Hand-over note after the visit to a group of technical colleges

They want a six-axis collaborative robot arm for their teaching labs. Students will program it at close quarters, so it must stop on contact and hold its pose when power fails. It must also be possible to free every joint by hand without power. We expect to sell 600 a year.

**Work**
- Payload 3 kg. Reach at least 550 mm from the shoulder axis to the last wrist axis.
- Every axis: at least 150° either way and 150°/s.
- Repeatability ±0.05 mm.
- Lessons run eight hours a day, and the arm may be left stretched out under full load.

**Place**
- One technician carries it between benches: 18 kg at most, with whatever it stands on.
- The benches have M8 threads on a 50 mm grid. The foot must fit a 160 mm circle, cable plug aside.
- Dust and spilt drinks: IP54. No cable may run outside the arm.

**Connections**
- Our existing control box gives 48 V, fused at 15 A, and a CAN bus, through one cable with an M20 circular plug (four contacts and earth). Typical draw 150 W. On a stop, the box cuts the 48 V after 0.5 s.
- Their grippers fit ISO 9409-1-50-4-M6 and an eight-pin M8 socket: 24 V at 0.6 A, four digital lines, two analogue inputs.
- Safety to ISO 10218-1 and ISO/TS 15066.

**Money**
- Works cost at most €4,500 without the control box. The colleges compare us with cheap desktop arms.

**Our means**
- We assemble, wire and test in house, and have our own lathes and machining centres. Within a day's drive there are foundries, forges, plastics and rubber moulders, sheet-metal and stamping shops, printing services, extruders, grinders, and dealers for drives, bearings and electronics.

## Design

**What a stretched arm asks of each axis**

Links of 266 and 256.5 mm and a wrist step of 102.5 mm give 625 mm of reach. Work at 550 mm then never needs a dead-straight arm, where it loses a direction of motion.

The payload asks 3 × 9.81 × 0.625 = 18 N·m of the shoulder, J2. About 10.2 kg of arm, centred some 0.34 m out, adds 34, so J2 must hold 52 N·m all day. The elbow, J3, holds 10.6 N·m of payload and 6.2 × 9.81 × 0.25 = 15 of arm: 26 N·m. J4 and J5 see at most 5.2 × 9.81 × 0.19 = 10 N·m, and J6 less. J1 lifts nothing, but its bearing takes a tilt of about 55 N·m at rest.

A stop from 175°/s in 0.4 s slows J2 at 7.6 rad/s². With an inertia of about 3.6 kg·m² that adds 28 N·m, 80 in all, which J1's bearing also feels as tilt.

**Two joint sizes, one T-shaped module**

Each joint is a T: output at one end, cap at the other, port for a neighbouring piece at the side. J1 and J2 are 96 mm across, J3 to J6 79 mm.

Six small modules would be cheapest, but even at 550 mm J2 needs about 46 N·m against their 35. Six large ones would add about 1.5 kg in each of four joints, and 22.6 kg breaks the mass limit. A third, smaller wrist size would save mass, but costs another set of castings, gears and motors. The cost aim decides for two sizes, although J4 to J6 are then stronger than they need to be.

**Gears without play**

A planetary gear with 3 arcminutes of play lets the wrist move 0.00087 × 625 = 0.5 mm. That rules it out at ±0.05 mm. Strain wave gears of 120:1 fit, sizes 20 and 17.

The large frameless motor gives 0.75 × 120 × 0.7 = 63 N·m continuously, the small one 0.42 × 120 × 0.7 = 35. The gears limit the peaks to 113 and 70 N·m. At 175°/s the large motor turns at 367 rad/s; at 0.104 V·s its back-EMF is 38 V, which 48 V can drive.

One crossed roller bearing per output (50 × 80 × 13 or 40 × 65 × 10) takes thrust, load and tilt in a single row. Its permitted moment must be confirmed with the supplier.

The wave generator is solid and needs a well-centred shaft. The front bearing's seat and the one for the rear plate's spigot have 0.003 mm of play a side, and are gauged.

**Holding still without power**

A three-toothed steel star rides on each motor shaft between two dry linings. Without power, a spring lifts a pin into its teeth; a small solenoid holds the pin down while the arm is live. The star is only 1.5 mm thick and fits between rear plate and drive board, 12 mm apart.

The linings slip, to keep a stop at speed from breaking the gear. In the large joint, 80 N × 0.35 × 2 faces × 12.2 mm × 120 holds 82 N·m against 52; the small one holds 51 against 26. But linings vary: worn and at a friction of 0.3 they would hold only 62 and 38, and with the wrist bent J2 needs 55.5, a margin of 1.1 where 1.3 is usual. So the linings are run in, and the shim under each spring is then picked by measured slip, for 90 N·m in the large joints and 51 in the small; wear takes up to 12 and 9 of that. At power-on each motor is to try its brake with 1.3 times the joint's greatest load, 72 N·m at J2 and 38 at J3; a slip keeps the arm off. Three teeth let a joint turn up to 1° before it catches, which is 11 mm at the wrist.

**Couplings tightened from the side**

A module blocks the way to screws behind its flange. So each port carries ten hexagon screws, and the mating plate has keyholes: push on, twist 12°, tighten through the seam. Ten M4 at 2.7 N·m press with 3.4 kN each; at a friction of 0.15 on a 38.5 mm radius they pass 195 N·m, above the 113 N·m peak. A radial M3 screw keys the plate.

**Links, foot and tool face**

Each link is a tube of 67 mm with a 3.5 mm wall, turned in one piece from 6061, so both coupling faces are cut true to one axis. Welded-on ends would need the same turning after welding. A cast elbow turns the line from J3 into the forearm.

The base stands on a 9 mm plate with four countersunk holes on the 50 mm grid, and is bolted to it by four M8 on a 120 mm circle. It holds J2 317 mm above the bench. At 150° from upright the elbow joint, 42 mm in radius, hangs 266 × cos 30° = 230 mm below J2 and must pass over the cable plug, which is 42 mm high: 314 mm in all. With J2 at 157 mm the base would be 0.7 kg lighter, but the elbow joint would touch the bench top at about 116°. The tool flange carries the ISO pattern.

**Four wires through the middle**

Power and bus run from board to board through a tube of 8 mm bore in every joint. The wires form a bundle 5.6 mm across inside a PTFE liner. They lie straight at mid-travel, so ±175° is their greatest twist. Plugs for 12 A do not pass the bore, so the power wires are threaded singly and clamped bare. The last length feeds a small board in the tool flange, which makes 24 V at 0.8 A.

**One drive board for all joints**

All six joints use the same round board. The motor's absolute encoder gives the fine angle, and one on the cable tube tells which motor turn it is. Contact is sensed from motor current; six torque sensors would work against the cost aim. An aluminium bridge leads the power stage's heat into the rear plate.

**Processes at 600 arms a year**

- The housings, 1,200 large and 2,400 small, are gravity die cast in A356. A die pays over such numbers, and the process suits the 7 mm web behind the gear. They need draft, and 1 mm of stock on machined faces.
- Base and elbow, 600 each, are sand cast with 2.5 mm of stock.
- Caps are moulded in PC-ABS, seam rings in acetal, bands and grommets in rubber.
- Shafts, hubs, output plates and flanges are turned, then milled or drilled. The large output plates can be steel, since they sit before J2's axis and load no motor by their weight; the small ones are 7075.
- Lid, star and washers are laser-cut.
- Gears, motors, bearings, encoders, seals, solenoids and connectors are bought.

**Keeping spills out**

Lip seals hold the gear grease. A split ring under a rubber band closes each seam, a foam gasket lies under each cap, and O-rings close couplings and lid.

**Assembly and service**

Each module is built and tested on the bench: motor, shaft and brake discs from the rear, gear and output bearing from the front, then cable tube, encoders, brake pin, solenoid and board. The arm grows outward from the base; wires are drawn through before each coupling closes. Caps go on last, so a board can be changed with the arm standing.

**Check against the brief**

- Payload 3 kg: met for holding; with the arm straight J2 needs 52 of 63 N·m, J3 26 of 35. With the wrist bent and the load's centre 100 mm before the tool face, the load's lever grows from 625 to 742 mm, which adds at most 3.5 N·m to both.
- Reach: met, 625 mm for 550.
- Turn: joints and wiring give ±175°. Met at J2, where the elbow joint meets the cable plug only at about 151° from upright. Missed at J3: near the ends of its range the wrist can meet shoulder or upper arm, so it turns 150° only in some poses.
- Speed: met, 175°/s on J1 and J2, 180°/s on the rest, for 150, but a stretched arm may use it only with nobody near.
- Mass: met, 16.6 of 18 kg with foot plate. Foot: met, 138 of 160 mm, or a circle of 154 mm with its cable socket.
- Repeatability, IP54, 150 W, heat over eight hours, contact forces to ISO/TS 15066 and safety to ISO 10218-1: to be tested. Full speed will fail on contact: J2 swings the wrist at 3.05 × 0.625 = 1.9 m/s, and the chest's limit is 280 N / √(7.7 kg × 25,000 N/m) = 0.64 m/s. The 7.7 kg pair a trunk of 40 kg with the load and half of the 13 kg or so that J1 swings. So near people the controller must hold elbow, wrist and tool to 0.5 m/s by a safety-rated limit; a straight arm then swings at 46°/s at most.
- Bench, control box and tool connections: met, with an M20 socket, a stop in 0.4 s before the cut at 0.5 s, and 0.8 A at the tool for 0.6; no cable runs outside. The bench screws lie under the base, so each move means unbolting it from its plate.
- Holding without power: met by calculation once the pins have caught; until then J2 alone can let the wrist drop by up to 11 mm. Worn linings should still hold 90 − 12 = 78 N·m at J2 and 51 − 9 = 42 at J3. With the wrist bent these need 55.5 and 29.5, a margin of 1.4.
- Freeing by hand: missed, since the cap must come off with a key to reach the plunger. That is slow if someone is trapped.
- Cost: not costed. Two joint sizes, one board and no torque sensors serve it.

Weak spots: J2's gear has its nominal life at about 52 N·m and 2,000 rpm; a straight arm uses that up, and a load further out shortens the life. Linings that grow grippier after their shim is picked can overload the gears in a stop at speed: from a friction of 0.3 to 0.45 the slip rises to 90 × 0.45 / 0.3 = 135 N·m in the large joints and 77 in the small, above the gears' 113 and 70. A pin released just before a tooth can catch on its rim. Travel is limited by the controller alone, without hard stops. Runout at the wave generator may reach 0.011 mm from the seats' play alone, of about 0.02 allowed.

**To be done next**

All of this holds up the release of the model that follows, which doesn't have the button yet.

1. Work out a sunk, sealed button in each cap, over the plunger, to free the joint from outside. It must press the plunger down by 2.5 mm, but only 2.6 mm are free between plunger and cap, and on the small cap a bevel starts 3 mm from the plunger's axis. Its rubber must spring back by itself, since the brake's spring lifts with only 0.3 N and a button that sticks would leave the joint free. That needs a trial.
2. Check whether our control box can hold the limit of 0.5 m/s as a safety-rated one, and the joints' travel too. If not the speed, it needs a safety controller; if not the travel, the joints need hard stops.
3. Ask the colleges whether J3's turn may depend on the wrist's pose, and whether the wrist may drop by 11 mm when power fails. If J3 must turn 150° in every pose, elbow and wrist need a new layout. If 11 mm is too much, the star needs more teeth and the pin a faster lift.
4. Ask the gears' maker what torque they stand in a rare stop. If that is under 135 and 77 N·m, the linings need a steadier friction. Work out the life of J2's gear in daily lessons.
5. Add bearings and shaft to the wave generator's runout; over 0.02 mm, their tolerances must shrink.
6. Shape the edges of pin and teeth so that a pin caught on a rim goes on into the next gap unharmed.
7. Cost the arm against the €4,500, from quotes.

design.py (build123d, millimetres) builds the pieces and their assembly, and ends with product, the parts list, where each made piece names the folder of its shop programs. Its other words: bodies: what moves as one, the first standing still; joins: how the copies of a body hold; joints: a tree, each at 0 in the pose drawn; stops: copies that meet at the end of a range; couples: gears, screws, belts and cables; springs: their two ends; cables: drawn only; order: each copy with the way it comes from, and how far; show: about six seconds of the product at work; stands: false if it is held, hung or bolted down; mounted: what a wall, door or bench holds; yearly: how many are made in a year; spec: the ratings, loads, sizes and flows of such a product; drives: what moves each axis; tools: tool points with their payload. Part 1 of 3:

FILE: design.py
"""Six-axis collaborative arm for 3 kg: two large and four small joint modules, two link tubes, an elbow, a base and a tool flange."""

import math
from collections import defaultdict
from functools import cache
from types import SimpleNamespace

from build123d import *


# ---------------------------------------------------------------- axes and pose
SHOULDER_HEIGHT = 317  # over the bench: with J2 at 150 degrees the elbow joint still passes over the cable plug
UPPER_ARM = 266
FOREARM = 256.5
TOOL_REACH = 94
BASE_TURN = 7
POSE = (15, 16, 38, 34, 90, -11)  # J1 to J6, from the arm stretched upright
TRAVEL = 175
SPEED = 180
RATIO = 120
EFFICIENCY = 0.7  # of a warm gear at its rated load

# ---------------------------------------------------------------- threads and fits
PITCH = {2: 0.4, 2.5: 0.45, 3: 0.5, 4: 0.7, 5: 0.8, 6: 1, 8: 1.25}
CLEAR = {2: 2.4, 2.5: 2.9, 3: 3.4, 4: 4.5, 5: 5.5, 8: 9}
COUNTERBORE = {2.5: 5, 3: 6, 4: 8}
SINK_HEAD = 2.24  # ISO 10642, of the thread's diameter
SLIP = 0.02  # a side, off the spigots
PORT_SLIP = 0.04  # a side, off the keyhole plates, which are twisted in their ports
GRIP = 0.005  # a side, on the pressed rings of ball bearings
SLIDE = 0.003  # a side, in the gauged H6 seats that centre motor shaft and gear: 0.011 of runout at the wave generator, which bears 0.02
PRESS = 0.01  # a side, under the wave generator and on the dowels
NIP = 0.15  # the seats of a crossed roller bearing are so much shallower than its rings (0 / -0.1 wide), which the screws then clamp
GLUE_GAP = 0.025
GLAND = (0.8, 1.3)  # depth and width of an O-ring's gland, of its cord
SEAL_GRIP = (0.15, 0.04)  # a side: lip and rubber case of a shaft seal
FLAT_SEAL = (1, 0.8)  # thick, squeezed
LEAD = 0.4  # lead-in chamfer
EDGE = 0.3  # broken edge
DIE_STOCK = 1  # on machined faces of the gravity die castings
CAST_STOCK = 2.5  # on machined faces of sand castings

# ---------------------------------------------------------------- joint modules
# A module's origin is where its axis (z, toward the cap) crosses the axis of its port (x).
RING_SPIGOT = 2.5
PLATE_SPIGOT = 3
RECESS = 5  # of a port
PLATE_PROUD = 1.5  # of a keyhole plate over the port's rim
HUB_FLANGE = (3, 2.5)  # wide, thick: the circular spline's screws pass outside it
CUP_PILOT = 1.5
CUP_BOSS = 3
WEB = 7
WEB_RIM = 4  # thicker round the gear's screws, so that their holes stay blind
WEB_RELIEF = 0.5
SEAL_W = 3
INPUT_SEAL = (17, 23, SEAL_W)
TUBE_SEAL = (10, 14, SEAL_W)
CORD = 1  # of the O-rings in turned and moulded glands
FACE_CORD = 1.5  # of the O-rings in milled grooves
FACE_GROOVE = 2
WEB_BORE_R = 10.5  # bored with the circular spline's seat; the datum of the motor's seats
PILOT_STEP = 0.25  # the rear plate's seat is so much wider a side than the stator, and stays clear of its glue
STATOR_LEAD = 0.2  # on that step
WEB_BOSS_R = 16
WINDING_GAP = 1  # machined round the motor's end turns
WINDING_GROOVE = 6
FRONT_BEARING = (17, 26, 5)  # 6803
REAR_BEARING = (20, 32, 7)  # 6804
TUBE_BEARING = (10, 15, 4)  # 6700


class Module:
    """The sizes of one module, with the heights that follow from stacking its parts and the ratings that follow from motor and gear."""

    def __init__(self, **given):
        vars(self).update(given)
        self.mate = self.end - self.seam  # the rim of the port that the output couples to
        self.face = self.mate - RECESS
        self.gap_top = self.seam - self.ring_t
        self.cross_z = self.end + RING_SPIGOT
        self.cross_top = self.cross_z + self.cross_w
        self.hub_z = self.cross_z + PLATE_SPIGOT
        self.hub_top = self.cross_top + HUB_FLANGE[1]
        self.cup_z = self.hub_top - CUP_PILOT
        self.spline_z = self.cup_z + self.cup_depth
        self.web = self.spline_z + self.spline_w
        self.seal_z = self.web + WEB_RELIEF
        self.front_z = self.seal_z + SEAL_W + 1
        self.front_top = self.front_z + FRONT_BEARING[2]
        self.cam_top = self.web - 0.3
        self.track_top = self.front_z - 0.5
        self.relief_z = self.stack_z - self.winding - WINDING_GAP
        self.relief_r = self.stator_d / 2 - self.stator_rim + WINDING_GAP
        self.rotor_z = self.stack_z - 2
        self.rotor_top = self.stack_z + self.stack + 2
        self.pilot_r = self.stator_d / 2 + PILOT_STEP
        self.neck_r = self.output_seal[0] / 2
        self.housing_ring = (self.cross_od - 2 * CORD, CORD)
        self.outer_hub_ring = (self.cross_bore - 2.5 * CORD, CORD)
        self.rated = min(self.gear_average, round(self.motor_torque * RATIO * EFFICIENCY))
        self.peak = min(self.gear_peak, round(self.motor_peak * RATIO * EFFICIENCY))
        self.speed = min(SPEED, round(6 * self.motor_rpm / RATIO))


LARGE = Module(
    name="Large", barrel_r=48, seam_r=47, end=-52, seam=11, ring_t=5, port=58, rim_z=41, slant=15, arch=22,
    cap_screw_r=41, cap_angles=(45, 135, 225, 315), cap_facets=(), flare_r=42.5, flare_z=10, flare_top=25,
    inner_r=45, floor=-2, plate_r=44.5, bolt_r=38.5, bolt=(4, 14), washer=(8, 0.8), keyhole=9, link_bore_r=26,
    hub_screw_r=20.5, hub_screw=(4, 20), ring_screw_r=43, ring_screw=(3, 8),
    output_seal=(55, 63, 5), inner_hub_ring=(32, CORD), port_ring=(63, FACE_CORD),
    cross_bore=50, cross_od=80, cross_w=13, cross_pitch=64.3, roller=4.9,  # crossed roller bearing
    gear=20, spline_od=70, spline_w=7.5, spline_pcd=62, spline_screw=(3, 14), teeth_d=50.8,
    cup_depth=21.5, boss_d=32, boss_bore=16, boss_pcd=24, boss_screws=8, gear_average=64, gear_peak=113,
    stator_d=70, stack=10, stack_z=11, winding=5, gap_d=51, rotor_bore=40, stator_rim=2, phase_d=1.8,
    motor_torque=0.75, motor_peak=2.1, motor_rpm=3500, pilot_z=27.5, clutch_sheet=0.45, clutch_free=6.2, clutch_force=80,
)
SMALL = Module(
    name="Small", barrel_r=39.5, seam_r=38.5, end=-42.5, seam=10, ring_t=4.5, port=50, rim_z=33, slant=17, arch=19,
    cap_screw_r=32.5, cap_angles=(60, 180, 300), cap_facets=(90, 270), flare_r=38.5, flare_z=6.5, flare_top=17,
    inner_r=36.5, floor=8.5, plate_r=36, bolt_r=31, bolt=(3, 12), washer=(6, 0.6), keyhole=7, link_bore_r=22,
    hub_screw_r=16, hub_screw=(3, 20), ring_screw_r=35, ring_screw=(2.5, 8),
    output_seal=(45, 52, 4), inner_hub_ring=(25, CORD), port_ring=(50, FACE_CORD),
    cross_bore=40, cross_od=65, cross_w=10, cross_pitch=52, roller=3.8,  # crossed roller bearing
    gear=17, spline_od=60, spline_w=6.5, spline_pcd=54, spline_screw=(3, 12), teeth_d=43.2,
    cup_depth=20, boss_d=27.2, boss_bore=11, boss_pcd=19, boss_screws=6, gear_average=51, gear_peak=70,
    stator_d=50, stack=14, stack_z=10, winding=4, gap_d=35, rotor_bore=26, stator_rim=1.6, phase_d=1.4,
    motor_torque=0.42, motor_peak=1.2, motor_rpm=3800, pilot_z=29, clutch_sheet=0.4, clutch_free=5.9, clutch_force=50,
)
MODULES = (LARGE, LARGE, SMALL, SMALL, SMALL, SMALL)

BLEND = 6
RIM_FLARE = (1, 5)  # out, along
ARCH_FOOT = 1.2
SLEEVE_TOP = 31.5
SLEEVE_WALL = 2.5
SLEEVE_RIB = 7
RIB_ANGLES = range(30, 360, 60)
PORT_RIB = 3
PORT_EYE_R = 12
PORT_POCKET = 16
WINDOW = (13, 2, 23)  # width, from z, to z
BOLT_ANGLES = (30, 60, 90, 120, 150, 210, 240, 270, 300, 330)
TWIST = 12  # of the keyhole coupling
KEY_SCREW = (3, 6)  # through the port's rim into the plate; its head seats on the rim
KEY_Z = -2.75
KEY_SPOT = (6, 0.3)  # spot face: across, deep
KEY_HOLE = 3.2
KEY_THREAD = 6
RING_SCREWS = 8
HUB_SCREWS = 8
HUB_ENGAGED = 5
SPLINE_SCREWS = 16  # the pattern of the CSG series
CUP_SCREW = (5, 10)
CUP_WASHER_T = 1.2
HUB_DOWEL = (3, 8)
DOWEL_ANGLE = 180 / HUB_SCREWS
RING_LAND = (4, 0.5)  # of the clamp ring on the bearing's outer ring: wide, high
SEAM_RING_T = 1.2
SEAM_SPLIT = 1
SEAM_PLAY = 0.4
BAND_STRETCH = 0.35  # a side: a band is moulded smaller than its ring

CAP_TOP = 63.5
CAP_CROWN = (6.5, 1.2)  # the flat crown: in from the wall, raised
CAP_SHOULDER = 57.5
CAP_FACET = 7.5  # the two bevels on a small cap's shoulder, at 45 degrees
CAP_WALL = 2
CAP_BEAD = (1.8, 3.5, 6)  # out, straight, overall
CAP_SEAT = 60
CAP_NOTCH = 8
CAP_SCREW = (3, 6)
CAP_SCREW_FLANGE = (6.9, 0.7)  # ISO 7380-2
CAP_RING = (CAP_SCREW[0], CORD)  # under each screw's flange
CAP_GLAND = 5.4
CAP_GAP = 0.8  # between bead and rim
GASKET = (3, 2, 3)  # closed-cell foam, which takes up the cast rim's scatter: thick, squeezed, wide

# behind the motor all six modules are alike
REAR_Z = 27.5
REAR_BOSS_R = 18
REAR_TOP = 38
REAR_SCREW = (3, 12)
REAR_ANGLES = (30, 150, 270)
PILOT_ROOM = 0.5  # under the rear plate's pilot
# Two nested wave washers of 115 N/mm each hold the shaft forward with 160 N; the wave generator thrusts with 52 N at full load and 113 N at the peak.
PRELOAD = SimpleNamespace(bore=26.4, outside=31.6, sheet=0.5, count=2, fitted=1.6, free=2.3, force=80)  # heights of the pair, force of one
WAVES = 3  # in a turn of a wave spring
HARNESS_NOTCH = 16
PHASE_ANGLE = 205
PHASE_SLOT = 10
PHASE_LANE = 32.5  # where the motor's leads pass the board
GUARD = SimpleNamespace(back=28, mouth=35.3, half=4.9, wall=1.1, high=11.5, leg=(2.8, 2.5), ear=(32.5, 7.6), ear_r=2.6, draft=0.6)
SHAFT_BORE = 11
SHAFT_TOP = 47
SEAL_TRACK = 16.94  # hardened; the front bearing passes over it freely
BRAKE_SEAT = 19.98
BRAKE_FLAT = (9.4, 180)  # from the axis, angle: drives the clutch's washers
CAM_SEAT = 15
CAM_FLAT = 7
CAM_CLIP = (14.3, 1, 2.2, 3.6, 1.7, 3.4, 3.3)  # DIN 471 15: groove, thickness, width, lug, hole, lug width, gap
BRAKE_CLIP = (19, 1.2, 2.6, 4, 2, 4, 3.6)  # DIN 471 20
TUBE = (9.96, 8)  # cable tube: outside, bore; its rear end has the bearing's full 10
TUBE_FLANGE = (24, 2, 13, 6)  # diameter, thickness, hub diameter, hub length
TUBE_SINK = 2
TUBE_RING = (10, 1.8)
LINER_WALL = 0.25
LINER_FLARE = 0.7
TUBE_SCREW_R = 9
TUBE_SCREW = (2, 6)
TUBE_BEARING_Z = 38
TUBE_SEAL_Z = TUBE_BEARING_Z - SEAL_W - 0.5
SHIM = (20, 24, 1)  # on the rear bearing's inner ring; picked in steps of 0.1, each 4 % of the slipping torque
SHIM_Z = REAR_Z + REAR_BEARING[2]
CLUTCH = SimpleNamespace(bore=20.4, outside=25, turns=5, fitted=3.6)  # crest-to-crest wave spring of 31 / 22 N/mm, pressed 2.6 / 2.3
CLUTCH_Z = SHIM_Z + SHIM[2]
WAVE_PRESS = 0.15  # its end crests stand so far in their seats
WASHER_T = 0.6  # steel washers that carry the linings
WASHER_PLAY = 0.08
LINING = (20.5, 28, 0.5)  # dry friction rings on both faces of the star
STAR = (15, 27, 1.5, 3, 6)  # root radius, tip radius, thickness, teeth, tooth width
STAR_FILLET = 5
STAR_SEAT = (6, 29.8, 6.6)  # hollow in each corner of a tooth, which takes the pin's head: radius, its centre along and across
STAR_BORE = 20.3
STAR_Z = CLUTCH_Z + CLUTCH.fitted + WASHER_T + LINING[2]
BRAKE_FLAT_Z = CLUTCH_Z + CLUTCH.fitted - 0.5
CLIP_Z = STAR_Z + STAR[2] + LINING[2] + WASHER_T
BRAKE_ANGLE = 90
BRAKE_R = 29
BUSH = SimpleNamespace(bore=5, d=9, tight=0.03, length=5.5, seat=7, flange=10.2, t=0.5, sink=0.8, sink_d=10.5)  # guides the brake pin
PIN = (4.9, 8.6, 8, 2, 3.5, 6)  # shank and length, head and height, spring pocket and depth
PIN_EDGE = 0.2
PIN_Z = REAR_TOP - BUSH.sink + BUSH.t - PIN[1]  # pressed down by the solenoid
PIN_STROKE = 2.5  # without power its head covers the star's whole thickness, which at full speed takes it one gap between teeth
PIN_WELL = 5.5
PIN_VENT = 1.6
PIN_FLOOR = PIN_Z - 0.3
PIN_SPRING = (0.25, 3, 12, 11.3)  # wire, outside, coils, free length: 0.34 N raised, 0.68 N pressed down
PIN_SPRING_FITTED = PIN_Z + PIN[5] - PIN_FLOOR
SOLENOID = (9, 11, 13)
SOLENOID_Z = BUSH.t - BUSH.sink + PIN[3] + PIN_STROKE  # over the rear plate
SOLENOID_YOKE = 3.6
SOLENOID_HOLES = (SOLENOID_Z + SOLENOID_YOKE / 2, SOLENOID_Z + SOLENOID[2] - SOLENOID_YOKE / 2)
BRACKET = SimpleNamespace(t=1, bend=1, toe=-3.5, half=11, waist=5.5, fork=3.5, shoulder=9, top=19, hole_y=8.25, slot=3)
ENCODER_GAP = 0.5
READ_HEAD = (4.4, 8, 1.3)
MOTOR_RING = (15, 20)  # radii of its track
MOTOR_HEAD = (17.4, 45)  # radius, angle
OUTPUT_RING_R = 12.5
OUTPUT_HEAD = (9.5, 165)
RING_SET_SCREW = (2, 5)
RING_SET_Z = 45.5
BOARD_R = 35
BOARD_T = 1.6
BOARD_EYE_R = 6
BOARD_NOTCH_R = 30.5
BOARD_HOLE = 2.7
BOARD_SPACER = (2.5, 12)
BOARD_SCREW = (2.5, 5)
SPACER_R = 31
SPACER_ANGLES = (45, 165, 285, 330)
BOARD_DOWEL = (2.5, 20)
BOARD_DOWEL_GRIP = 5.5
BOARD_DOWEL_ANGLES = (135, 315)
BOARD_Z = REAR_TOP + BOARD_SPACER[1]
ENCODER_TOP = BOARD_Z - READ_HEAD[2] - ENCODER_GAP
GROMMET = SimpleNamespace(lip=0.6, wall=0.8, grip=0.2, slot=(2.6, 6, 0.6))
HEAT_PAD = (2.5, 2.2)  # thick, squeezed; at rated current the switches stay within 22 K of the rear plate
HEAT_PAD_W = 11  # from the bridge's back: it has room to spread short of the motor's encoder ring
BRIDGE = SimpleNamespace(angle=250, tip=21, foot=28, back=34, long=26, under=4.8, notch=(5.5, 3.5), corner=0.5)  # under the power stage
BRIDGE_TOP = BOARD_SPACER[1] - HEAT_PAD[1]
BRIDGE_HOLES = ((30.6, -8), (30.6, 4))
BRIDGE_SCREW = (2.5, 12)
BRIDGE_SINK = 2.7
CAP_STANDOFF = (3, CAP_SEAT - CAP_WALL - REAR_TOP)
STUD = 6  # of the standoffs
TERMINAL = (7.6, 3.5, 8.5, 3.6)  # depth, pitch, height, height of the wire
SOCKET = (6, 1.25, 4.3, 2.4)  # the same of a JST GH socket with its plug
MOTOR_PLUG = (22.5, 3.5, 5.4, 2.7)  # the same of an Amass MR30PW
MOTOR_PLUG_SKEW = 45
MOTOR_PLUG_LEAD = 7
MOTOR_PLUG_PIN = (1.9, 1.5)  # hole, and its distance from the back
SOCKET_APART = 4.2
INNER_MOUTH = 17
OUTER_MOUTH = 26.5
BRAKE_MOUTH = 15.5
BRAKE_POLES = 3  # one more than the bus has, so that their plugs cannot be swapped; the last stays empty

# ---------------------------------------------------------------- links, base and tool flange
LINK_R = 33.5
LINK_BORE_R = 30
LINK_COLLAR = 12  # from the rim to where the bore widens
ELBOW_PORT = 52
ELBOW_BEND = 44
ELBOW_WALL = 4.5
ELBOW_RING = (23, 15)  # bore radius and depth of its port rings
UPPER_LINK = (LARGE, UPPER_ARM - LARGE.port - SMALL.port)  # size of the near end, and length from rim to rim
FORE_LINK = (SMALL, FOREARM - ELBOW_PORT - SMALL.port)

FOOT_R = 69
FOOT_T = 9
BENCH_GRID = 50  # of the holes for the bench's countersunk M8 screws
BASE_R = 67.5
BASE_TOP = SHOULDER_HEIGHT + LARGE.mate
BASE_KNEE = 20
BASE_NECK = 87
BASE_BELL = 76  # up to here the room inside narrows; above, it is the column's bore
BASE_DRAFT = 0.8  # of the tall column and the scallops
BASE_WALL = 6
BASE_RING = (29.5, 18)  # bore radius and depth of its port ring
BASE_BOLT_R = 60
BASE_BOLT = (8, 16)
BASE_SEAT = 16.5
SCALLOP_R = 8
BASE_PAD = (52, 30)  # inner pad for the socket: from the axis, wide
BASE_DOWEL = (6, 14)
BASE_DOWEL_GRIP = 8
BASE_SOCKET = SimpleNamespace(x=60, z=29, thread=20, pitch=1.5, seat=28, seal=24)
LID = SimpleNamespace(r=54, t=1.5, sink=3.5, hatch_r=42, floor=12.5, ring=(90, FACE_CORD), screw_r=50.5, screw=(3, 6))  # under the base
SOCKET_THREAD = 12
SOCKET_WAY = 19  # drilled on into the base's floor

TOOL_R = 37.5
TOOL_RING_T = 10.5
TOOL_RING_BORE_R = 23.5
TOOL_PILOT = 2.5
TOOL_FACE = -TOOL_REACH - SMALL.mate
TOOL_SPIGOT = (62.98, 7)  # ISO 9409-1-50-4-M6: 63 h8
TOOL_RECESS = (31.51, 6)  # ISO 9409-1-50-4-M6: 31.5 H7
TOOL_PCD = 50  # ISO 9409-1-50-4-M6
TOOL_THREAD = (6, 8)  # ISO 9409-1-50-4-M6
TOOL_DOWEL = (6, 7)  # ISO 9409-1-50-4-M6: 6 H7
TOOL_ROOM_R = 27
TOOL_SEAL = (2 * TOOL_ROOM_R, CORD)
TOOL_FLOOR = -28.5
TOOL_SCREW = (2.5, 10)
TOOL_ANGLES = range(45, 330, 30)  # from the socket
TOOL_RING_ANGLES = [a + 180 for a in TOOL_ANGLES]  # from the key screw
TOOL_SOCKET = SimpleNamespace(x=36.5, z=-18, thread=10, pitch=0.75, seat=14, seal=13)
TOOL_BOARD_R = 25.5
TOOL_SPACER = (2.5, 6)
TOOL_SPACER_R = 20
TOOL_SPACER_ANGLES = (90, 240, 330)
TOOL_MOUTH = 13
TOOL_LINE_MOUTH = 8
TOOL_PLUG = (14, 2.5, 7.6, 3.4)  # JST XA socket with its plug: depth, pitch, height, height of the wire
TOOL_WIRE = 1.7
TOOL_BOARD_Z = TOOL_FLOOR + TOOL_SPACER[1]

UP = (Align.CENTER, Align.CENTER, Align.MIN)
DOWN = (Align.CENTER, Align.CENTER, Align.MAX)
OUTWARD = (Align.MIN, Align.CENTER)
FLIP = Rot(180, 0, 0)
ALONG_X = Rot(0, 90, 0)


# ================================================================ features that recur
def tan(degrees):
    return math.tan(math.radians(degrees))


def polar(r, degrees):
    return r * math.cos(math.radians(degrees)), r * math.sin(math.radians(degrees))


def even(count, start=0):
    return [start + k * 360 / count for k in range(count)]


def circle_of(r, angles, z=0):
    return [Rot(0, 0, a) * Pos(r, 0, z) for a in angles]


def from_below(places):
    return [place * FLIP for place in places]


def chamfered(corners):
    """An outline of (r, z) points; a corner written (r, z, c) is chamfered by c."""
    points = []
    for k, (r, z, *c) in enumerate(corners):
        if not c:
            points.append((r, z))
            continue
        for other in (corners[k - 1], corners[(k + 1) % len(corners)]):
            share = c[0] / math.dist((r, z), other[:2])
            points.append((r + (other[0] - r) * share, z + (other[1] - z) * share))
    return points


def half_section(corners):
    with BuildSketch(Plane.XZ) as section:
        with BuildLine():
            Polyline(*chamfered(corners), close=True)
        make_face()
    return section.sketch


def thread_depth(d, engaged):
    """Depth of a blind thread for a screw that enters so far."""
    return engaged + 2 * PITCH[d]


def tap_drill_depth(d, depth):
    return depth + 2 * PITCH[d]


def blind_hole(d, depth):
    Cylinder(d / 2, depth, align=DOWN, mode=Mode.SUBTRACT)


def tapped_hole(d, depth):
    blind_hole(d, depth)
    blind_hole(d - PITCH[d], tap_drill_depth(d, depth))


def reamed_hole(d, depth):
    blind_hole(d, depth)
    blind_hole(d - 0.2, depth + 1)


def gland_depth(cord):
    return GLAND[0] * cord


def face_groove(ring, z):
    """The section of an O-ring's groove in a face that looks down."""
    inner, outer = ((sum(ring) + side * FACE_GROOVE) / 2 for side in (-1, 1))
    return half_section([(inner, z), (outer, z), (outer, z + gland_depth(ring[1])), (inner, z + gland_depth(ring[1]))])


def socket_hole(socket):
    """A panel socket's thread, and the spot face for its flat seal."""
    with Locations((0, 0, -FLAT_SEAL[1])):
        blind_hole(socket.thread, SOCKET_THREAD)
        Cylinder(socket.seat / 2, 10, align=UP, mode=Mode.SUBTRACT)


def port_frame(x, toward=1):
    """The middle of a port's rim: z out of the port, x toward its key screw."""
    return Plane((x, 0, 0), x_dir=(0, 0, toward), z_dir=(1, 0, 0)).location


def rim_plane(j, lift=0):
    along, rise = polar(1, j.slant)
    return Plane((0, 0, j.rim_z + lift), x_dir=(along, 0, rise), z_dir=(-rise, 0, along))


def rim_section(j, r, lift):
    with BuildSketch(rim_plane(j, lift)) as section:
        Ellipse(r / polar(1, j.slant)[0], r, rotation=180)
    return section.sketch


def key_frame(r):
    """On the key screw's axis, so far from the middle of a port; z points outward."""
    return Pos(r, 0, KEY_Z) * ALONG_X


def port_thread(j):
    return thread_depth(j.bolt[0], j.bolt[1] - RECESS - PLATE_PROUD - j.washer[1])


@cache
def port_cut(j, rim_r):
    """What is machined out of every port: rim, centring recess, ten threads, and the key screw's hole and seat."""
    over = j.seam_r + 2
    with BuildPart() as cut:
        revolve(half_section([(0, -RECESS), (j.plate_r, -RECESS), (j.plate_r, 0, LEAD), (over, 0), (over, 3), (0, 3)]), Axis.Z)
        with Locations(circle_of(j.bolt_r, BOLT_ANGLES, -RECESS)):
            Cylinder(j.bolt[0] / 2, port_thread(j), align=DOWN)
            Cylinder((j.bolt[0] - PITCH[j.bolt[0]]) / 2, tap_drill_depth(j.bolt[0], port_thread(j)), align=DOWN)
        with Locations(key_frame(rim_r - KEY_SPOT[1])):
            Cylinder(KEY_HOLE / 2, KEY_SCREW[1], align=DOWN)
            Cylinder(KEY_SPOT[0] / 2, KEY_SCREW[0], align=UP)
    return cut.part


@cache
def keyhole_cut(j):
    """Ten keyholes, the groove of the O-ring inside them and the thread of the key screw, in a plate that lies in a port."""
    with BuildPart() as cut:
        with BuildSketch(Plane.XY.offset(-RECESS)):
            for angle in BOLT_ANGLES:
                SlotArc(Edge.make_circle(j.bolt_r, start_angle=angle, end_angle=angle + TWIST), CLEAR[j.bolt[0]])
            with Locations(circle_of(j.bolt_r, [a + TWIST for a in BOLT_ANGLES])):
                Circle(j.keyhole / 2)
        extrude(amount=RECESS + PLATE_PROUD)
        revolve(face_groove(j.port_ring, -RECESS), Axis.Z)
        with Locations(key_frame(j.plate_r)):
            Cylinder(KEY_SCREW[0] / 2, KEY_THREAD, align=DOWN)
            Cylinder((KEY_SCREW[0] - PITCH[KEY_SCREW[0]]) / 2, tap_drill_depth(KEY_SCREW[0], KEY_THREAD), align=DOWN)
    return cut.part


# ================================================================ housing
@cache
def housing_skin(j):
    """The outside of the T-housing: barrel, blended port, flared rim and the arched step over the output end."""
    reach = j.barrel_r + 7
    with BuildPart() as step:
        with BuildSketch(Plane.YZ):
            with BuildLine():
                foot, side = j.end + ARCH_FOOT, j.barrel_r + 1
                ThreePointArc((-side, foot + j.arch), (0, foot), (side, foot + j.arch))
                Polyline((side, foot + j.arch), (side, j.end - 5), (-side, j.end - 5), (-side, foot + j.arch))
            make_face()
        extrude(amount=reach, both=True)
        Cylinder(j.seam_r, 200, rotation=(0, 0, 180), mode=Mode.SUBTRACT)
    with BuildPart() as skin:
        Cylinder(j.barrel_r, 160, rotation=(0, 0, 180))
        with Locations(ALONG_X):
            Cylinder(j.seam_r, j.port + DIE_STOCK, align=UP)
        fillet(skin.edges().filter_by(GeomType.BSPLINE), BLEND)
        loft([rim_section(j, j.barrel_r - 0.3, -RIM_FLARE[1]), rim_section(j, j.barrel_r + RIM_FLARE[0] + 0.3, 1)], ruled=True)
        split(bisect_by=rim_plane(j), keep=Keep.BOTTOM)
        with Locations((0, 0, SLEEVE_TOP + DIE_STOCK)):  # the stator sleeve and its ribs stand up into the cap
            Cone(j.inner_r - 0.6, j.inner_r - 1, 13, rotation=(0, 0, 180), align=DOWN)
        split(bisect_by=Plane.XY.offset(j.end - DIE_STOCK))
        add(step.part, mode=Mode.SUBTRACT)
    return skin.part


@cache
def gear_room(j):
    """The cored room for output bearing and gear."""
    seat, bore, eye = (r - DIE_STOCK for r in (j.cross_od / 2, j.spline_od / 2, WEB_BORE_R))
    with BuildPart() as room:
        revolve(half_section([
            (0, j.end - 2), (seat, j.end - 2), (seat - j.cross_w * tan(2), j.cross_top - DIE_STOCK), (bore, j.cross_top - DIE_STOCK),
            (bore - (j.web - j.cross_top) * tan(2), j.web - DIE_STOCK, 1), (eye, j.web - DIE_STOCK),
            (eye - 0.3, j.front_z + DIE_STOCK), (0, j.front_z + DIE_STOCK)]), Axis.Z)
    return room.part


@cache
def motor_room(j):
    """The cored room behind the web: stator sleeve, and six wire ways between its ribs."""
    top, bore, seat, floor = SLEEVE_TOP + DIE_STOCK, j.stator_d / 2 - DIE_STOCK, FRONT_BEARING[1] / 2 - DIE_STOCK, j.web + WEB
    step = j.spline_pcd / 2 - WEB_RIM  # in the small housing the gear's screws end in the sleeve
    web = [(WEB_BOSS_R + 1, floor)] + ([(step - 1, floor), (step, floor + WEB_RIM)] if j.spline_pcd < j.stator_d else [])
    foot = web[-1][1]
    with BuildPart() as room:
        revolve(half_section([
            (0, j.front_z + DIE_STOCK), (seat - 0.3, j.front_z + DIE_STOCK), (seat, j.front_top), (WEB_BOSS_R, j.front_top),
            *web, (bore - (top - foot) * tan(1.5), foot, 0.8), (bore, top), (j.inner_r, top),
            (j.inner_r + 30 * tan(1.5), top + 30), (0, top + 30)]), Axis.Z)
        with BuildSketch(Plane.XY.offset(top)) as ways:
            Circle(j.inner_r - 0.1)
            Circle(j.stator_d / 2 + SLEEVE_WALL, mode=Mode.SUBTRACT)
            with Locations(circle_of(0, RIB_ANGLES)):
                Rectangle(j.barrel_r, SLEEVE_RIB, align=OUTWARD, mode=Mode.SUBTRACT)
            fillet([v for v in ways.vertices() if abs(v.Y) > 1], 2)
        extrude(amount=j.floor - top, taper=2)
    return room.part


@cache
def port_room(j):
    """The cored recess of the port, its pockets between ribs and rings, and the wire window."""
    width, low, high = WINDOW
    floor = Plane(port_frame(j.port - RECESS + DIE_STOCK))
    middle = j.bolt_r - j.bolt[0] - 0.5
    with BuildPart() as room:
        with BuildSketch(floor) as outer:
            Circle(j.plate_r - 1.2)
            Circle(middle, mode=Mode.SUBTRACT)
            with Locations(circle_of(0, even(12))):
                Rectangle(j.seam_r, 2 * j.bolt[0], align=OUTWARD, mode=Mode.SUBTRACT)
            fillet(outer.vertices(), 1.5)
        with BuildSketch(floor) as inner:
            Circle(middle - PORT_RIB)
            Circle(PORT_EYE_R + PORT_RIB, mode=Mode.SUBTRACT)
            with Locations(circle_of(0, BOLT_ANGLES)):
                Rectangle(j.seam_r, PORT_RIB, align=OUTWARD, mode=Mode.SUBTRACT)
            Circle(PORT_EYE_R)
            Rectangle(PORT_EYE_R + 4, width - 2, align=OUTWARD)
            fillet([v for v in inner.vertices() if abs(v.Y) > 0.1 and not (v.X > 0 and abs(v.Y) < width / 2)], 1.5)
        extrude(amount=-PORT_POCKET, taper=2.5)
        Cylinder(j.barrel_r, 200, rotation=(0, 0, 180), mode=Mode.SUBTRACT)
        with Locations(floor):
            Cone(j.plate_r - DIE_STOCK, j.plate_r - DIE_STOCK + 0.3, RECESS + 1, align=UP)
        with BuildSketch(floor):
            with Locations(((low + high) / 2, 0)):
                RectangleRounded(high - low, width, 3)
        extrude(amount=j.inner_r - 2.5 - floor.origin.X, taper=3)
    return room.part


def ring_seat(j):
    return j.end - j.ring_t + j.ring_screw[0] + 0.2


def ring_thread(j):
    return thread_depth(j.ring_screw[0], ring_seat(j) + j.ring_screw[1] - j.end)


def spline_thread(j):
    return thread_depth(j.spline_screw[0], j.spline_screw[1] - j.spline_w)


REAR_THREAD = thread_depth(REAR_SCREW[0], REAR_SCREW[1] - REAR_TOP + SLEEVE_TOP)


def cup_relief_r(j):
    return j.teeth_d / 2 + 1.4


def sleeve_face_r(j):
    return j.inner_r - 0.2


BRAKE_FRAME = Rot(0, 0, BRAKE_ANGLE) * Pos(BRAKE_R, 0, REAR_TOP)


def make_housing(j):
    cross, spline, relief, groove = j.cross_od / 2 + SLIDE, j.spline_od / 2, cup_relief_r(j), j.relief_r - WINDING_GROOVE
    seal, front, stator, pilot = INPUT_SEAL[1] / 2, FRONT_BEARING[1] / 2 + SLIDE, j.stator_d / 2 + GLUE_GAP, j.pilot_r + SLIDE
    with BuildPart() as housing:
        add(housing_skin(j))
        for room in (gear_room(j), motor_room(j), port_room(j)):
            add(room, mode=Mode.SUBTRACT)
        revolve(half_section([  # seats of output bearing, circular spline, seal, front bearing, stator and rear plate
            (0, j.end - 2), (j.barrel_r + 2, j.end - 2), (j.barrel_r + 2, j.end), (cross, j.end, EDGE), (cross, j.cross_top),
            (spline, j.cross_top, LEAD), (spline, j.web), (relief, j.web), (relief, j.seal_z), (seal, j.seal_z, EDGE),
            (seal, j.seal_z + SEAL_W), (WEB_BORE_R, j.seal_z + SEAL_W), (WEB_BORE_R, j.front_z), (front, j.front_z),
            (front, j.front_top - EDGE), (front + 1, j.front_top + 1 - EDGE), (front + 1, j.stack_z), (stator, j.stack_z),
            (stator, j.pilot_z - PILOT_ROOM, STATOR_LEAD), (pilot, j.pilot_z - PILOT_ROOM), (pilot, SLEEVE_TOP, LEAD),
            (sleeve_face_r(j), SLEEVE_TOP), (sleeve_face_r(j), SLEEVE_TOP + 1), (0, SLEEVE_TOP + 1)]),
            Axis.Z, mode=Mode.SUBTRACT)
        revolve(half_section([(groove, j.relief_z), (j.relief_r, j.relief_z), (j.relief_r, j.stack_z), (groove, j.stack_z)]), Axis.Z, mode=Mode.SUBTRACT)
        add(port_frame(j.port) * port_cut(j, j.seam_r), mode=Mode.SUBTRACT)
        with Locations(BRAKE_FRAME):  # in the small housing the brake pin's well ends in a rib
            blind_hole(PIN_WELL, REAR_TOP - PIN_FLOOR)
        with Locations(from_below(circle_of(j.ring_screw_r, even(RING_SCREWS, 22.5), j.end))):
            tapped_hole(j.ring_screw[0], ring_thread(j))
        with Locations(from_below(circle_of(j.spline_pcd / 2, even(SPLINE_SCREWS), j.web))):
            tapped_hole(j.spline_screw[0], spline_thread(j))
        with Locations(circle_of(j.cap_screw_r, REAR_ANGLES, SLEEVE_TOP)):
            tapped_hole(REAR_SCREW[0], REAR_THREAD)
    return housing.part


# ================================================================ cap
def cap_dome(j, wall):
    """The cap's body of revolution, or the room inside its wall."""
    side = j.barrel_r - wall - (CAP_SHOULDER - j.rim_z) * tan(1)
    crown, shoulder = side + wall - CAP_CROWN[0], CAP_TOP - CAP_CROWN[1] - wall
    corner = CAP_TOP - CAP_CROWN[1] - CAP_SHOULDER - wall
    with BuildPart() as dome:
        with BuildSketch(Plane.XZ) as section:
            with BuildLine():
                Polyline((0, 0), (side + CAP_SHOULDER * tan(1), 0), (side, shoulder - 1), (crown + 1 - wall / 2, shoulder),
                         (crown - wall / 2, CAP_TOP - wall), (0, CAP_TOP - wall), close=True)
            make_face()
            fillet(section.vertices().sort_by_distance((side, shoulder - 1, 0))[0], corner)
        revolve(axis=Axis.Z)
        for edge in circle_of(j.barrel_r - CAP_FACET, j.cap_facets, CAP_TOP):
            split(bisect_by=Plane(edge * Rot(0, 45, 0)).offset(-wall), keep=Keep.BOTTOM)
    return dome.part


@cache
def cap_outside(j):
    out, straight, tall = CAP_BEAD
    lift = CAP_GAP
    with BuildPart() as cap:
        add(cap_dome(j, 0))
        loft([rim_section(j, j.barrel_r + out, lift - 1), rim_section(j, j.barrel_r + out - 0.1, lift + straight),
              rim_section(j, j.barrel_r - 1, lift + tall)], ruled=True)
        with BuildSketch(Plane.XY.offset(CAP_TOP + 1)):
            with Locations(circle_of(j.cap_screw_r + 5, j.cap_angles)):
                SlotCenterToCenter(10, CAP_NOTCH)
        extrude(amount=CAP_SEAT - CAP_TOP - 1, taper=3, mode=Mode.SUBTRACT)
        with Locations(circle_of(j.cap_screw_r, j.cap_angles, CAP_SEAT)):
            blind_hole(CAP_GLAND, gland_depth(CORD))
        split(bisect_by=rim_plane(j, lift))
    return cap.part


def gasket_lift(j):
    return GASKET[1] / polar(1, j.slant)[0]


@cache
def cap_inside(j):
    with BuildPart() as room:
        add(cap_dome(j, CAP_WALL))
        with BuildSketch(Plane.XY.offset(CAP_TOP)):
            with Locations(circle_of(j.cap_screw_r + 5, j.cap_angles)):
                SlotCenterToCenter(10, CAP_NOTCH + 3)
        extrude(amount=CAP_SEAT - CAP_WALL - CAP_TOP, taper=3, mode=Mode.SUBTRACT)
        with Locations(circle_of(j.cap_screw_r, j.cap_angles, CAP_SEAT)):
            Cylinder(CLEAR[CAP_SCREW[0]] / 2, CAP_WALL + 1, align=DOWN)
            Cylinder(CAP_GLAND / 2, gland_depth(CORD), align=DOWN, mode=Mode.SUBTRACT)
        rebate = j.barrel_r + RIM_FLARE[0]  # for the gasket
        loft([rim_section(j, rebate, 0), rim_section(j, rebate - 0.1, gasket_lift(j))], ruled=True)
    return room.part


def make_cap(j):
    with BuildPart() as cap:
        add(cap_outside(j))
        add(cap_inside(j), mode=Mode.SUBTRACT)
    return cap.part


def gasket_axes(j):
    """Half axes of the gasket's outline and of its opening."""
    outer = j.barrel_r + RIM_FLARE[0] - 0.4
    return [(r / polar(1, j.slant)[0], r) for r in (outer, outer - GASKET[2])]


def make_cap_gasket(j):
    outline, opening = gasket_axes(j)
    with BuildPart() as gasket:
        with BuildSketch():
            Ellipse(*outline)
            Ellipse(*opening, mode=Mode.SUBTRACT)
        extrude(amount=GASKET[0])
    return gasket.part


# ================================================================ output side
def hub_screw_seat(j):
    return j.hub_z + HUB_ENGAGED - j.hub_screw[1]


TUBE_THREAD = thread_depth(TUBE_SCREW[0], TUBE_SCREW[1] - TUBE_FLANGE[1])
TUBE_GLAND = TUBE_SINK + TUBE_FLANGE[1] + TUBE_FLANGE[3]  # where it starts, over the plate's face


def output_plate_section(j):
    rim, spigot, floor, back = j.plate_r - PORT_SLIP, j.cross_bore / 2 - SLIP, j.face + TUBE_SINK + TUBE_FLANGE[1], j.mate + PLATE_PROUD
    outer, inner, gland, land = j.outer_hub_ring[0] / 2, j.inner_hub_ring[0] / 2 + CORD, j.hub_z - gland_depth(CORD), j.hub_z - NIP
    bore, step = TUBE_FLANGE[2] / 2, j.face + TUBE_GLAND + round(GLAND[1] * TUBE_RING[1], 1)
    return [(TUBE_FLANGE[0] / 2, j.face, EDGE), (rim, j.face, LEAD), (rim, back, EDGE), (j.neck_r, back), (j.neck_r, j.cross_z, LEAD),
            (spigot, j.cross_z), (spigot, gland, EDGE), (outer, gland), (outer, land), (inner, land), (inner, gland),
            (SHAFT_BORE / 2, gland, EDGE), (SHAFT_BORE / 2, step), (bore, step), (bore, floor, LEAD), (TUBE_FLANGE[0] / 2, floor)]


def make_output_plate(j):
    d = j.hub_screw[0]
    with BuildPart() as plate:
        revolve(half_section(output_plate_section(j)), Axis.Z)
        add(Pos(0, 0, j.mate) * keyhole_cut(j), mode=Mode.SUBTRACT)
        with Locations(from_below(circle_of(j.hub_screw_r, even(HUB_SCREWS), j.face))):
            CounterBoreHole(CLEAR[d] / 2, COUNTERBORE[d] / 2, hub_screw_seat(j) - j.face)
        with Locations(circle_of(j.hub_screw_r, [DOWEL_ANGLE])):
            Hole(HUB_DOWEL[0] / 2)
        with Locations(from_below(circle_of(TUBE_SCREW_R, even(4, 45), j.face + TUBE_SINK + TUBE_FLANGE[1]))):
            tapped_hole(TUBE_SCREW[0], TUBE_THREAD)
    return plate.part


def output_hub_section(j):
    seat, flange, bore = j.cross_bore / 2 - SLIDE, j.cross_bore / 2 + HUB_FLANGE[0], SHAFT_BORE / 2
    return [(bore, j.hub_z, EDGE), (seat, j.hub_z, LEAD), (seat, j.cross_top), (flange, j.cross_top, EDGE), (flange, j.hub_top, EDGE),
            (j.boss_d / 2, j.hub_top, EDGE), (j.boss_d / 2, j.cup_z), (bore, j.cup_z)]


def make_output_hub(j):
    with BuildPart() as hub:
        revolve(half_section(output_hub_section(j)), Axis.Z)
        with Locations(from_below(circle_of(j.hub_screw_r, even(HUB_SCREWS), j.hub_z))):
            tapped_hole(j.hub_screw[0], thread_depth(j.hub_screw[0], HUB_ENGAGED))
        with PolarLocations(j.boss_pcd / 2, j.boss_screws):
            Hole(CUP_SCREW[0] / 2)
        with Locations(from_below(circle_of(j.hub_screw_r, [DOWEL_ANGLE], j.hub_z))):
            reamed_hole(HUB_DOWEL[0] - 2 * PRESS, HUB_DOWEL[1] / 2)
    return hub.part


def make_cup_washer(j):
    with BuildPart() as washer:
        with BuildSketch():
            Circle(j.boss_d / 2)
            Circle(j.boss_bore / 2, mode=Mode.SUBTRACT)
            with PolarLocations(j.boss_pcd / 2, j.boss_screws):
                Circle(CLEAR[CUP_SCREW[0]] / 2, mode=Mode.SUBTRACT)
        extrude(amount=CUP_WASHER_T)
    return washer.part


def clamp_ring_section(j):
    front, back, bore, (_, seal, seal_w) = j.end - j.ring_t, j.end - NIP, j.cross_od / 2, j.output_seal
    gland_r, gland_z, land, relief = bore - gland_depth(CORD), j.cross_z - GLAND[1] * CORD, bore - RING_LAND[0], j.cross_z - RING_LAND[1]
    return [(seal / 2, front, EDGE), (j.seam_r, front, EDGE), (j.seam_r, back, EDGE), (bore - SLIP, back), (bore - SLIP, gland_z, 0.2),
            (gland_r, gland_z), (gland_r, j.cross_z, 0.2), (land, j.cross_z), (land, relief), (j.neck_r + 1, relief),
            (j.neck_r + 1, front + seal_w), (seal / 2, front + seal_w)]


def make_clamp_ring(j):
    d, front = j.ring_screw[0], j.end - j.ring_t
    with BuildPart() as ring:
        revolve(half_section(clamp_ring_section(j)), Axis.Z)
        with Locations(from_below(circle_of(j.ring_screw_r, even(RING_SCREWS, 22.5), front))):
            CounterBoreHole(CLEAR[d] / 2, COUNTERBORE[d] / 2, ring_seat(j) - front)
    return ring.part


def tube_flange_section():
    d, t, hub, length = TUBE_FLANGE
    bore = TUBE_BEARING[0] / 2
    return [(TUBE[1] / 2, 0, LEAD), (d / 2 - 0.1, 0), (d / 2 - 0.1, t, EDGE), (hub / 2 - SLIP, t), (hub / 2 - SLIP, t + length, EDGE),
            (bore, t + length, EDGE), (bore, 1), (TUBE[1] / 2, 1)]


def make_tube_flange():
    with BuildPart() as flange:
        revolve(half_section(tube_flange_section()), Axis.Z)
        with PolarLocations(TUBE_SCREW_R, 4, 45):
            Hole(CLEAR[TUBE_SCREW[0]] / 2)
    return flange.part


def cable_tube_section(j):
    start, body, seat, bore = j.face + TUBE_SINK + 1, TUBE[0] / 2, TUBE_BEARING[0] / 2, TUBE[1] / 2
    return [(bore, start, EDGE), (body, start, EDGE), (body, TUBE_BEARING_Z), (seat, TUBE_BEARING_Z), (seat, ENCODER_TOP, EDGE), (bore, ENCODER_TOP, EDGE)]


def make_cable_tube(j):  # turns with the output and brings its angle to the encoder
    with BuildPart() as tube:
        revolve(half_section(cable_tube_section(j)), Axis.Z)
    return tube.part


def make_tube_liner(j):  # keeps the wires off the steel tube and its ends
    r, low, high, wall = TUBE[1] / 2, j.face + TUBE_SINK, ENCODER_TOP, LINER_WALL
    with BuildPart() as liner:
        revolve(half_section([(r - wall, low - wall), (r + LINER_FLARE, low - wall), (r + LINER_FLARE, low), (r, low), (r, high),
                              (r + LINER_FLARE, high), (r + LINER_FLARE, high + wall), (r - wall, high + wall)]), Axis.Z)
    return liner.part


def make_seam_ring(j):  # split ring over the spanner gap
    with BuildPart() as ring:
        with BuildSketch():
            Circle(j.plate_r + SEAM_RING_T)
            Circle(j.plate_r, mode=Mode.SUBTRACT)
            Rectangle(j.seam_r, SEAM_SPLIT, align=OUTWARD, mode=Mode.SUBTRACT)
        extrude(amount=j.gap_top - SEAM_PLAY)
    return ring.part


def band_bore_r(j):
    return j.plate_r + SEAM_RING_T - BAND_STRETCH


def make_seam_band(j):
    with BuildPart() as band:
        with BuildSketch():
            Circle(j.seam_r)
            Circle(band_bore_r(j), mode=Mode.SUBTRACT)
        extrude(amount=j.gap_top - SEAM_PLAY)
    return band.part


def make_shoulder_band():
    j = LARGE
    bore, lip = band_bore_r(j), j.flare_r - 0.1
    with BuildPart() as band:
        revolve(half_section([(bore, 0), (j.seam_r, 0), (j.seam_r, j.gap_top + 0.5), (lip + 1, j.flare_z), (lip, j.flare_z),
                              (lip, j.gap_top), (bore, j.gap_top)]), Axis.Z)
    return band.part


# ================================================================ motor side
def cam_clip_z(j):
    return j.spline_z - CAM_CLIP[1]

def motor_shaft_section(j):
    tip, cam, rotor, collar = j.spline_z - 3, CAM_SEAT / 2 + PRESS, j.rotor_bore / 2 - SLIP, j.rotor_bore / 2 + 1.5
    track, front, rear, seat = SEAL_TRACK / 2, FRONT_BEARING[0] / 2, REAR_BEARING[0] / 2, TUBE_BEARING[1] / 2
    rear_top = REAR_Z + REAR_BEARING[2]
    return [(SHAFT_BORE / 2, tip, EDGE), (cam, tip, LEAD), (cam, j.cam_top), (track, j.cam_top, LEAD), (track, j.track_top),
            (front + GRIP, j.track_top), (front + GRIP, j.front_top), (front + 1.2, j.front_top), (front + 1.2, j.rotor_z),
            (rotor, j.rotor_z, LEAD), (rotor, j.rotor_top), (collar, j.rotor_top), (collar, REAR_Z - 0.5), (rear + 1.5, REAR_Z - 0.5),
            (rear + 1.5, REAR_Z), (rear + GRIP, REAR_Z), (rear + GRIP, rear_top), (BRAKE_SEAT / 2, rear_top), (BRAKE_SEAT / 2, SHAFT_TOP, LEAD),
            (seat - GRIP, SHAFT_TOP, EDGE), (seat - GRIP, TUBE_BEARING_Z), (TUBE_SEAL[1] / 2, TUBE_BEARING_Z, 0.1),
            (TUBE_SEAL[1] / 2, TUBE_SEAL_Z), (SHAFT_BORE / 2, TUBE_SEAL_Z)]


def shaft_grooves(j):
    """Diameter, lower flank and width of the two DIN 471 grooves."""
    return [(CAM_CLIP[0], cam_clip_z(j), CAM_CLIP[1] + 0.1), (BRAKE_CLIP[0], CLIP_Z - 0.1, BRAKE_CLIP[1] + 0.1)]


def make_motor_shaft(j):
    with BuildPart() as shaft:
        revolve(half_section(motor_shaft_section(j)), Axis.Z)
        for d, z, width in shaft_grooves(j):
            revolve(half_section([(d / 2, z), (d / 2 + 1, z), (d / 2 + 1, z + width), (d / 2, z + width)]), Axis.Z, mode=Mode.SUBTRACT)
        with Locations((CAM_FLAT + 1, 0, j.cam_top)):  # backs up the wave generator's press fit
            Box(2, CAM_SEAT, 15, align=DOWN, mode=Mode.SUBTRACT)
        with Locations(circle_of(BRAKE_FLAT[0] + 1, [BRAKE_FLAT[1]], BRAKE_FLAT_Z)):
            Box(2, BRAKE_SEAT, SHAFT_TOP - BRAKE_FLAT_Z, align=UP, mode=Mode.SUBTRACT)
    return shaft.part


def rear_plate_section(j):
    seat, lip, eye = REAR_BEARING[1] / 2, SHIM_Z + PRELOAD.fitted, PRELOAD.bore / 2
    boss = [(REAR_BOSS_R, REAR_Z, EDGE), (REAR_BOSS_R, j.pilot_z)] if j.pilot_z > REAR_Z else []
    return [(seat, REAR_Z, EDGE), *boss, (j.pilot_r, j.pilot_z, LEAD), (j.pilot_r, SLEEVE_TOP), (j.inner_r - 0.5, SLEEVE_TOP, LEAD),
            (j.inner_r - 0.5, REAR_TOP, EDGE), (eye, REAR_TOP, EDGE), (eye, lip), (seat, lip)]


def phase_exit_r(j):
    return (j.stator_d / 2 - j.stator_rim + j.gap_d / 2 + 1.3) / 2


def rear_plate_slots(j):
    """Angle, radius of the round end's middle, and width of the slots for harness and motor leads."""
    return [(0, j.inner_r - 0.5, HARNESS_NOTCH), (PHASE_ANGLE, phase_exit_r(j) + 2.5, PHASE_SLOT)]


BRACKET_FEET = [BRAKE_FRAME * Pos(0, side * BRACKET.hole_y, 0) for side in (1, -1)]
GUARD_FRAME = Rot(0, 0, PHASE_ANGLE) * Pos(0, 0, REAR_TOP)
GUARD_FOOT = GUARD_FRAME * Pos(*GUARD.ear)
BRIDGE_FRAME = Rot(0, 0, BRIDGE.angle) * Pos(0, 0, REAR_TOP)
BRIDGE_FEET = [BRIDGE_FRAME * Pos(*hole) for hole in BRIDGE_HOLES]


def make_rear_plate(j):
    with BuildPart() as plate:
        revolve(half_section(rear_plate_section(j)), Axis.Z)
        with BuildSketch(Plane.XY.offset(REAR_TOP)):
            for angle, r, width in rear_plate_slots(j):
                with Locations(circle_of(r + 10, [angle])):
                    SlotCenterToCenter(20, width)
        extrude(amount=REAR_Z - REAR_TOP, mode=Mode.SUBTRACT)
        with Locations(circle_of(j.cap_screw_r, REAR_ANGLES)):
            Hole(CLEAR[REAR_SCREW[0]] / 2)
        with Locations(circle_of(j.cap_screw_r, j.cap_angles)):
            Hole(CAP_STANDOFF[0] / 2)
        with Locations(circle_of(SPACER_R, SPACER_ANGLES) + BRIDGE_FEET):
            Hole(BOARD_SPACER[0] / 2)
        with Locations(*BRACKET_FEET, GUARD_FOOT):
            Hole(TUBE_SCREW[0] / 2)
        with Locations(circle_of(SPACER_R, BOARD_DOWEL_ANGLES, REAR_TOP)):
            reamed_hole(BOARD_DOWEL[0] - 2 * PRESS, BOARD_DOWEL_GRIP)
        with Locations(BRAKE_FRAME):
            reamed_hole(BUSH.d, BUSH.seat)
            blind_hole(BUSH.sink_d, BUSH.sink)
            blind_hole(PIN_WELL, REAR_TOP - PIN_FLOOR)
            Hole(PIN_VENT / 2)
    return plate.part


def guard_section(z):
    g, draft = GUARD, z * tan(GUARD.draft)
    with BuildSketch(Plane.XY.offset(z)) as channel:
        with Locations((g.back + draft, 0)):
            Rectangle(g.mouth - g.back - 2 * draft, 2 * (g.half - draft), align=OUTWARD)
        fillet(channel.vertices().group_by(Axis.X)[0], 1.5 * g.wall - draft)
        with Locations((g.back + g.wall - draft, 0)):
            RectangleRounded(g.mouth - g.back, 2 * (g.half - g.wall + draft), g.wall / 2 + draft, align=OUTWARD, mode=Mode.SUBTRACT)
    return channel.sketch


def make_lead_guard():  # a channel, open outward, that keeps the motor's leads off the star; its legs stand in their slot
    g = GUARD
    with BuildPart() as guard:
        loft([guard_section(0), guard_section(g.high)], ruled=True)
        with BuildSketch():
            with Locations((g.mouth - g.leg[0] / 2, 0)), GridLocations(0, 2 * g.half - g.wall, 1, 2):
                Rectangle(g.leg[0], g.wall)
        extrude(amount=-g.leg[1], taper=3)
        with BuildSketch():
            with Locations(g.ear):
                Rectangle(2 * g.ear_r, g.ear[1] - g.half + g.wall / 2, align=(Align.CENTER, Align.MAX))
                Circle(g.ear_r)
                Circle(CLEAR[TUBE_SCREW[0]] / 2, mode=Mode.SUBTRACT)
        extrude(amount=g.wall)
    return guard.part


def bridge_section():
    b = BRIDGE
    return [(x, z, b.corner) for x, z in ((b.foot, 0), (b.back, 0), (b.back, BRIDGE_TOP), (b.tip, BRIDGE_TOP), (b.tip, b.under), (b.foot, b.under))]


def make_heat_bridge():  # reaches over the star, and leads the power stage's heat into the rear plate
    b = BRIDGE
    with BuildPart() as bridge:
        extrude(half_section(bridge_section()), amount=b.long / 2, both=True)
        with Locations((b.back, b.long / 2, 0)):  # over a screw of the small rear plate
            Box(b.back, 2 * b.notch[0], 2 * b.notch[1], mode=Mode.SUBTRACT)
        with Locations([Pos(*hole, BRIDGE_TOP) for hole in BRIDGE_HOLES]):
            CounterBoreHole(CLEAR[BRIDGE_SCREW[0]] / 2, COUNTERBORE[BRIDGE_SCREW[0]] / 2, BRIDGE_SINK)
    return bridge.part


def make_brake_washer():  # turns with the shaft and carries a lining
    with BuildPart() as washer:
        with BuildSketch():
            Circle(LINING[1] / 2)
            Circle(BRAKE_SEAT / 2 + WASHER_PLAY, mode=Mode.SUBTRACT)
            with Locations(circle_of(BRAKE_FLAT[0] + WASHER_PLAY, [BRAKE_FLAT[1]])):
                Rectangle(2, BRAKE_SEAT / 2, align=OUTWARD)
        extrude(amount=WASHER_T)
    return washer.part


def make_brake_star():
    (root, tip, thick, teeth, width), (seat, along, across) = STAR, STAR_SEAT
    with BuildPart() as star:
        with BuildSketch() as outline:
            Circle(root)
            with PolarLocations(0, teeth):
                Rectangle(tip, width, align=OUTWARD)
            fillet(outline.vertices().sort_by_distance((0, 0, 0))[:2 * teeth], STAR_FILLET)
            with PolarLocations(along, teeth), GridLocations(0, 2 * across, 1, 2):
                Circle(seat, mode=Mode.SUBTRACT)
            Circle(STAR_BORE / 2, mode=Mode.SUBTRACT)
        extrude(amount=thick)
    return star.part


def brake_bush_section():
    bore, seat, flange = BUSH.bore / 2, (BUSH.d + BUSH.tight) / 2, BUSH.flange / 2
    return [(bore, -BUSH.length), (seat, -BUSH.length, EDGE), (seat, 0), (flange, 0), (flange, BUSH.t), (bore, BUSH.t, EDGE)]


def make_brake_bush():
    with BuildPart() as bush:
        revolve(half_section(brake_bush_section()), Axis.Z)
    return bush.part


def brake_pin_section():
    shank, length, head, height, pocket, depth = PIN
    return [(pocket / 2, 0), (shank / 2, 0, EDGE), (shank / 2, length), (head / 2, length), (head / 2, length + height, PIN_EDGE),
            (0, length + height), (0, depth), (pocket / 2, depth)]


def make_brake_pin():
    with BuildPart() as pin:
        revolve(half_section(brake_pin_section()), Axis.Z)
    return pin.part


def make_ring(bore, outside, width):
    with BuildPart() as ring:
        Cylinder(outside / 2, width, align=UP)
        Hole(bore / 2)
    return ring.part


def make_brake_spring():
    return make_ring(PIN_SPRING[1] - 2 * PIN_SPRING[0], PIN_SPRING[1], PIN_SPRING_FITTED)


def make_solenoid_bracket():
    b, back = BRACKET, SOLENOID[0] / 2
    with BuildPart() as bracket:
        with BuildSketch(Plane.XZ) as angle:
            Polygon((b.toe, 0), (back + b.t, 0), (back + b.t, b.top), (back, b.top), (back, b.t), (b.toe, b.t), align=None)
            fillet(angle.vertices().sort_by_distance((back + b.t, 0, 0))[0], b.bend + b.t)
            fillet(angle.vertices().sort_by_distance((back, b.t, 0))[0], b.bend)
        extrude(amount=b.half, both=True)
        Box(20, 2 * b.waist, 2 * b.fork, mode=Mode.SUBTRACT)
        with Locations(*[(0, side * (b.waist + 5), b.shoulder) for side in (1, -1)]):
            Box(20, 10, b.top, align=UP, mode=Mode.SUBTRACT)
        with Locations((0, b.hole_y, b.t), (0, -b.hole_y, b.t)):
            blind_hole(CLEAR[2], b.t)
        with BuildSketch(Plane.YZ.offset(back)):  # the solenoid's height is set in these slots
            with Locations([(0, z) for z in SOLENOID_HOLES]):
                SlotOverall(b.slot, CLEAR[2], rotation=90)
        extrude(amount=b.t, mode=Mode.SUBTRACT)
    return bracket.part


def make_drive_board():
    with BuildPart() as board:
        with BuildSketch():
            Circle(BOARD_R)
            with Locations(circle_of(SMALL.cap_screw_r + 3, SMALL.cap_angles)):
                SlotCenterToCenter(6, 7.5, mode=Mode.SUBTRACT)
            for angle, r, width in ((0, BOARD_NOTCH_R, HARNESS_NOTCH), (PHASE_ANGLE, PHASE_LANE - 4.5, PHASE_SLOT), (BRAKE_ANGLE, BRAKE_R - 5.5, SOLENOID[1] + 2)):
                with Locations(circle_of(r, [angle])):
                    RectangleRounded(20, width, 1, align=OUTWARD, mode=Mode.SUBTRACT)
            Circle(BOARD_EYE_R, mode=Mode.SUBTRACT)
            with Locations(circle_of(SPACER_R, SPACER_ANGLES)):
                Circle(BOARD_HOLE / 2, mode=Mode.SUBTRACT)
            with Locations(circle_of(SPACER_R, BOARD_DOWEL_ANGLES)):
                Circle(BOARD_DOWEL[0] / 2 + SLIP, mode=Mode.SUBTRACT)
            with Locations(PHASE_PINS), GridLocations(0, MOTOR_PLUG[1], 1, 3):
                Circle(MOTOR_PLUG_PIN[0] / 2, mode=Mode.SUBTRACT)
        extrude(amount=BOARD_T)
    return board.part


def make_wire_grommet():  # in the board's eye; the wires slide in its slot, which keeps their twist off the terminals
    g = GROMMET
    lip, waist, bore, top = BOARD_EYE_R + g.lip, BOARD_EYE_R + g.grip, BOARD_EYE_R - g.wall, BOARD_T + g.wall
    with BuildPart() as grommet:
        revolve(half_section([(0, -g.wall), (lip, -g.wall, EDGE), (lip, 0), (waist, 0), (waist, BOARD_T), (lip, BOARD_T), (lip, top, EDGE),
                              (bore, top, EDGE), (bore, 0.2), (0, 0.2)]), Axis.Z)
        with BuildSketch():
            RectangleRounded(*g.slot)
        extrude(amount=g.wall, both=True, mode=Mode.SUBTRACT)
    return grommet.part
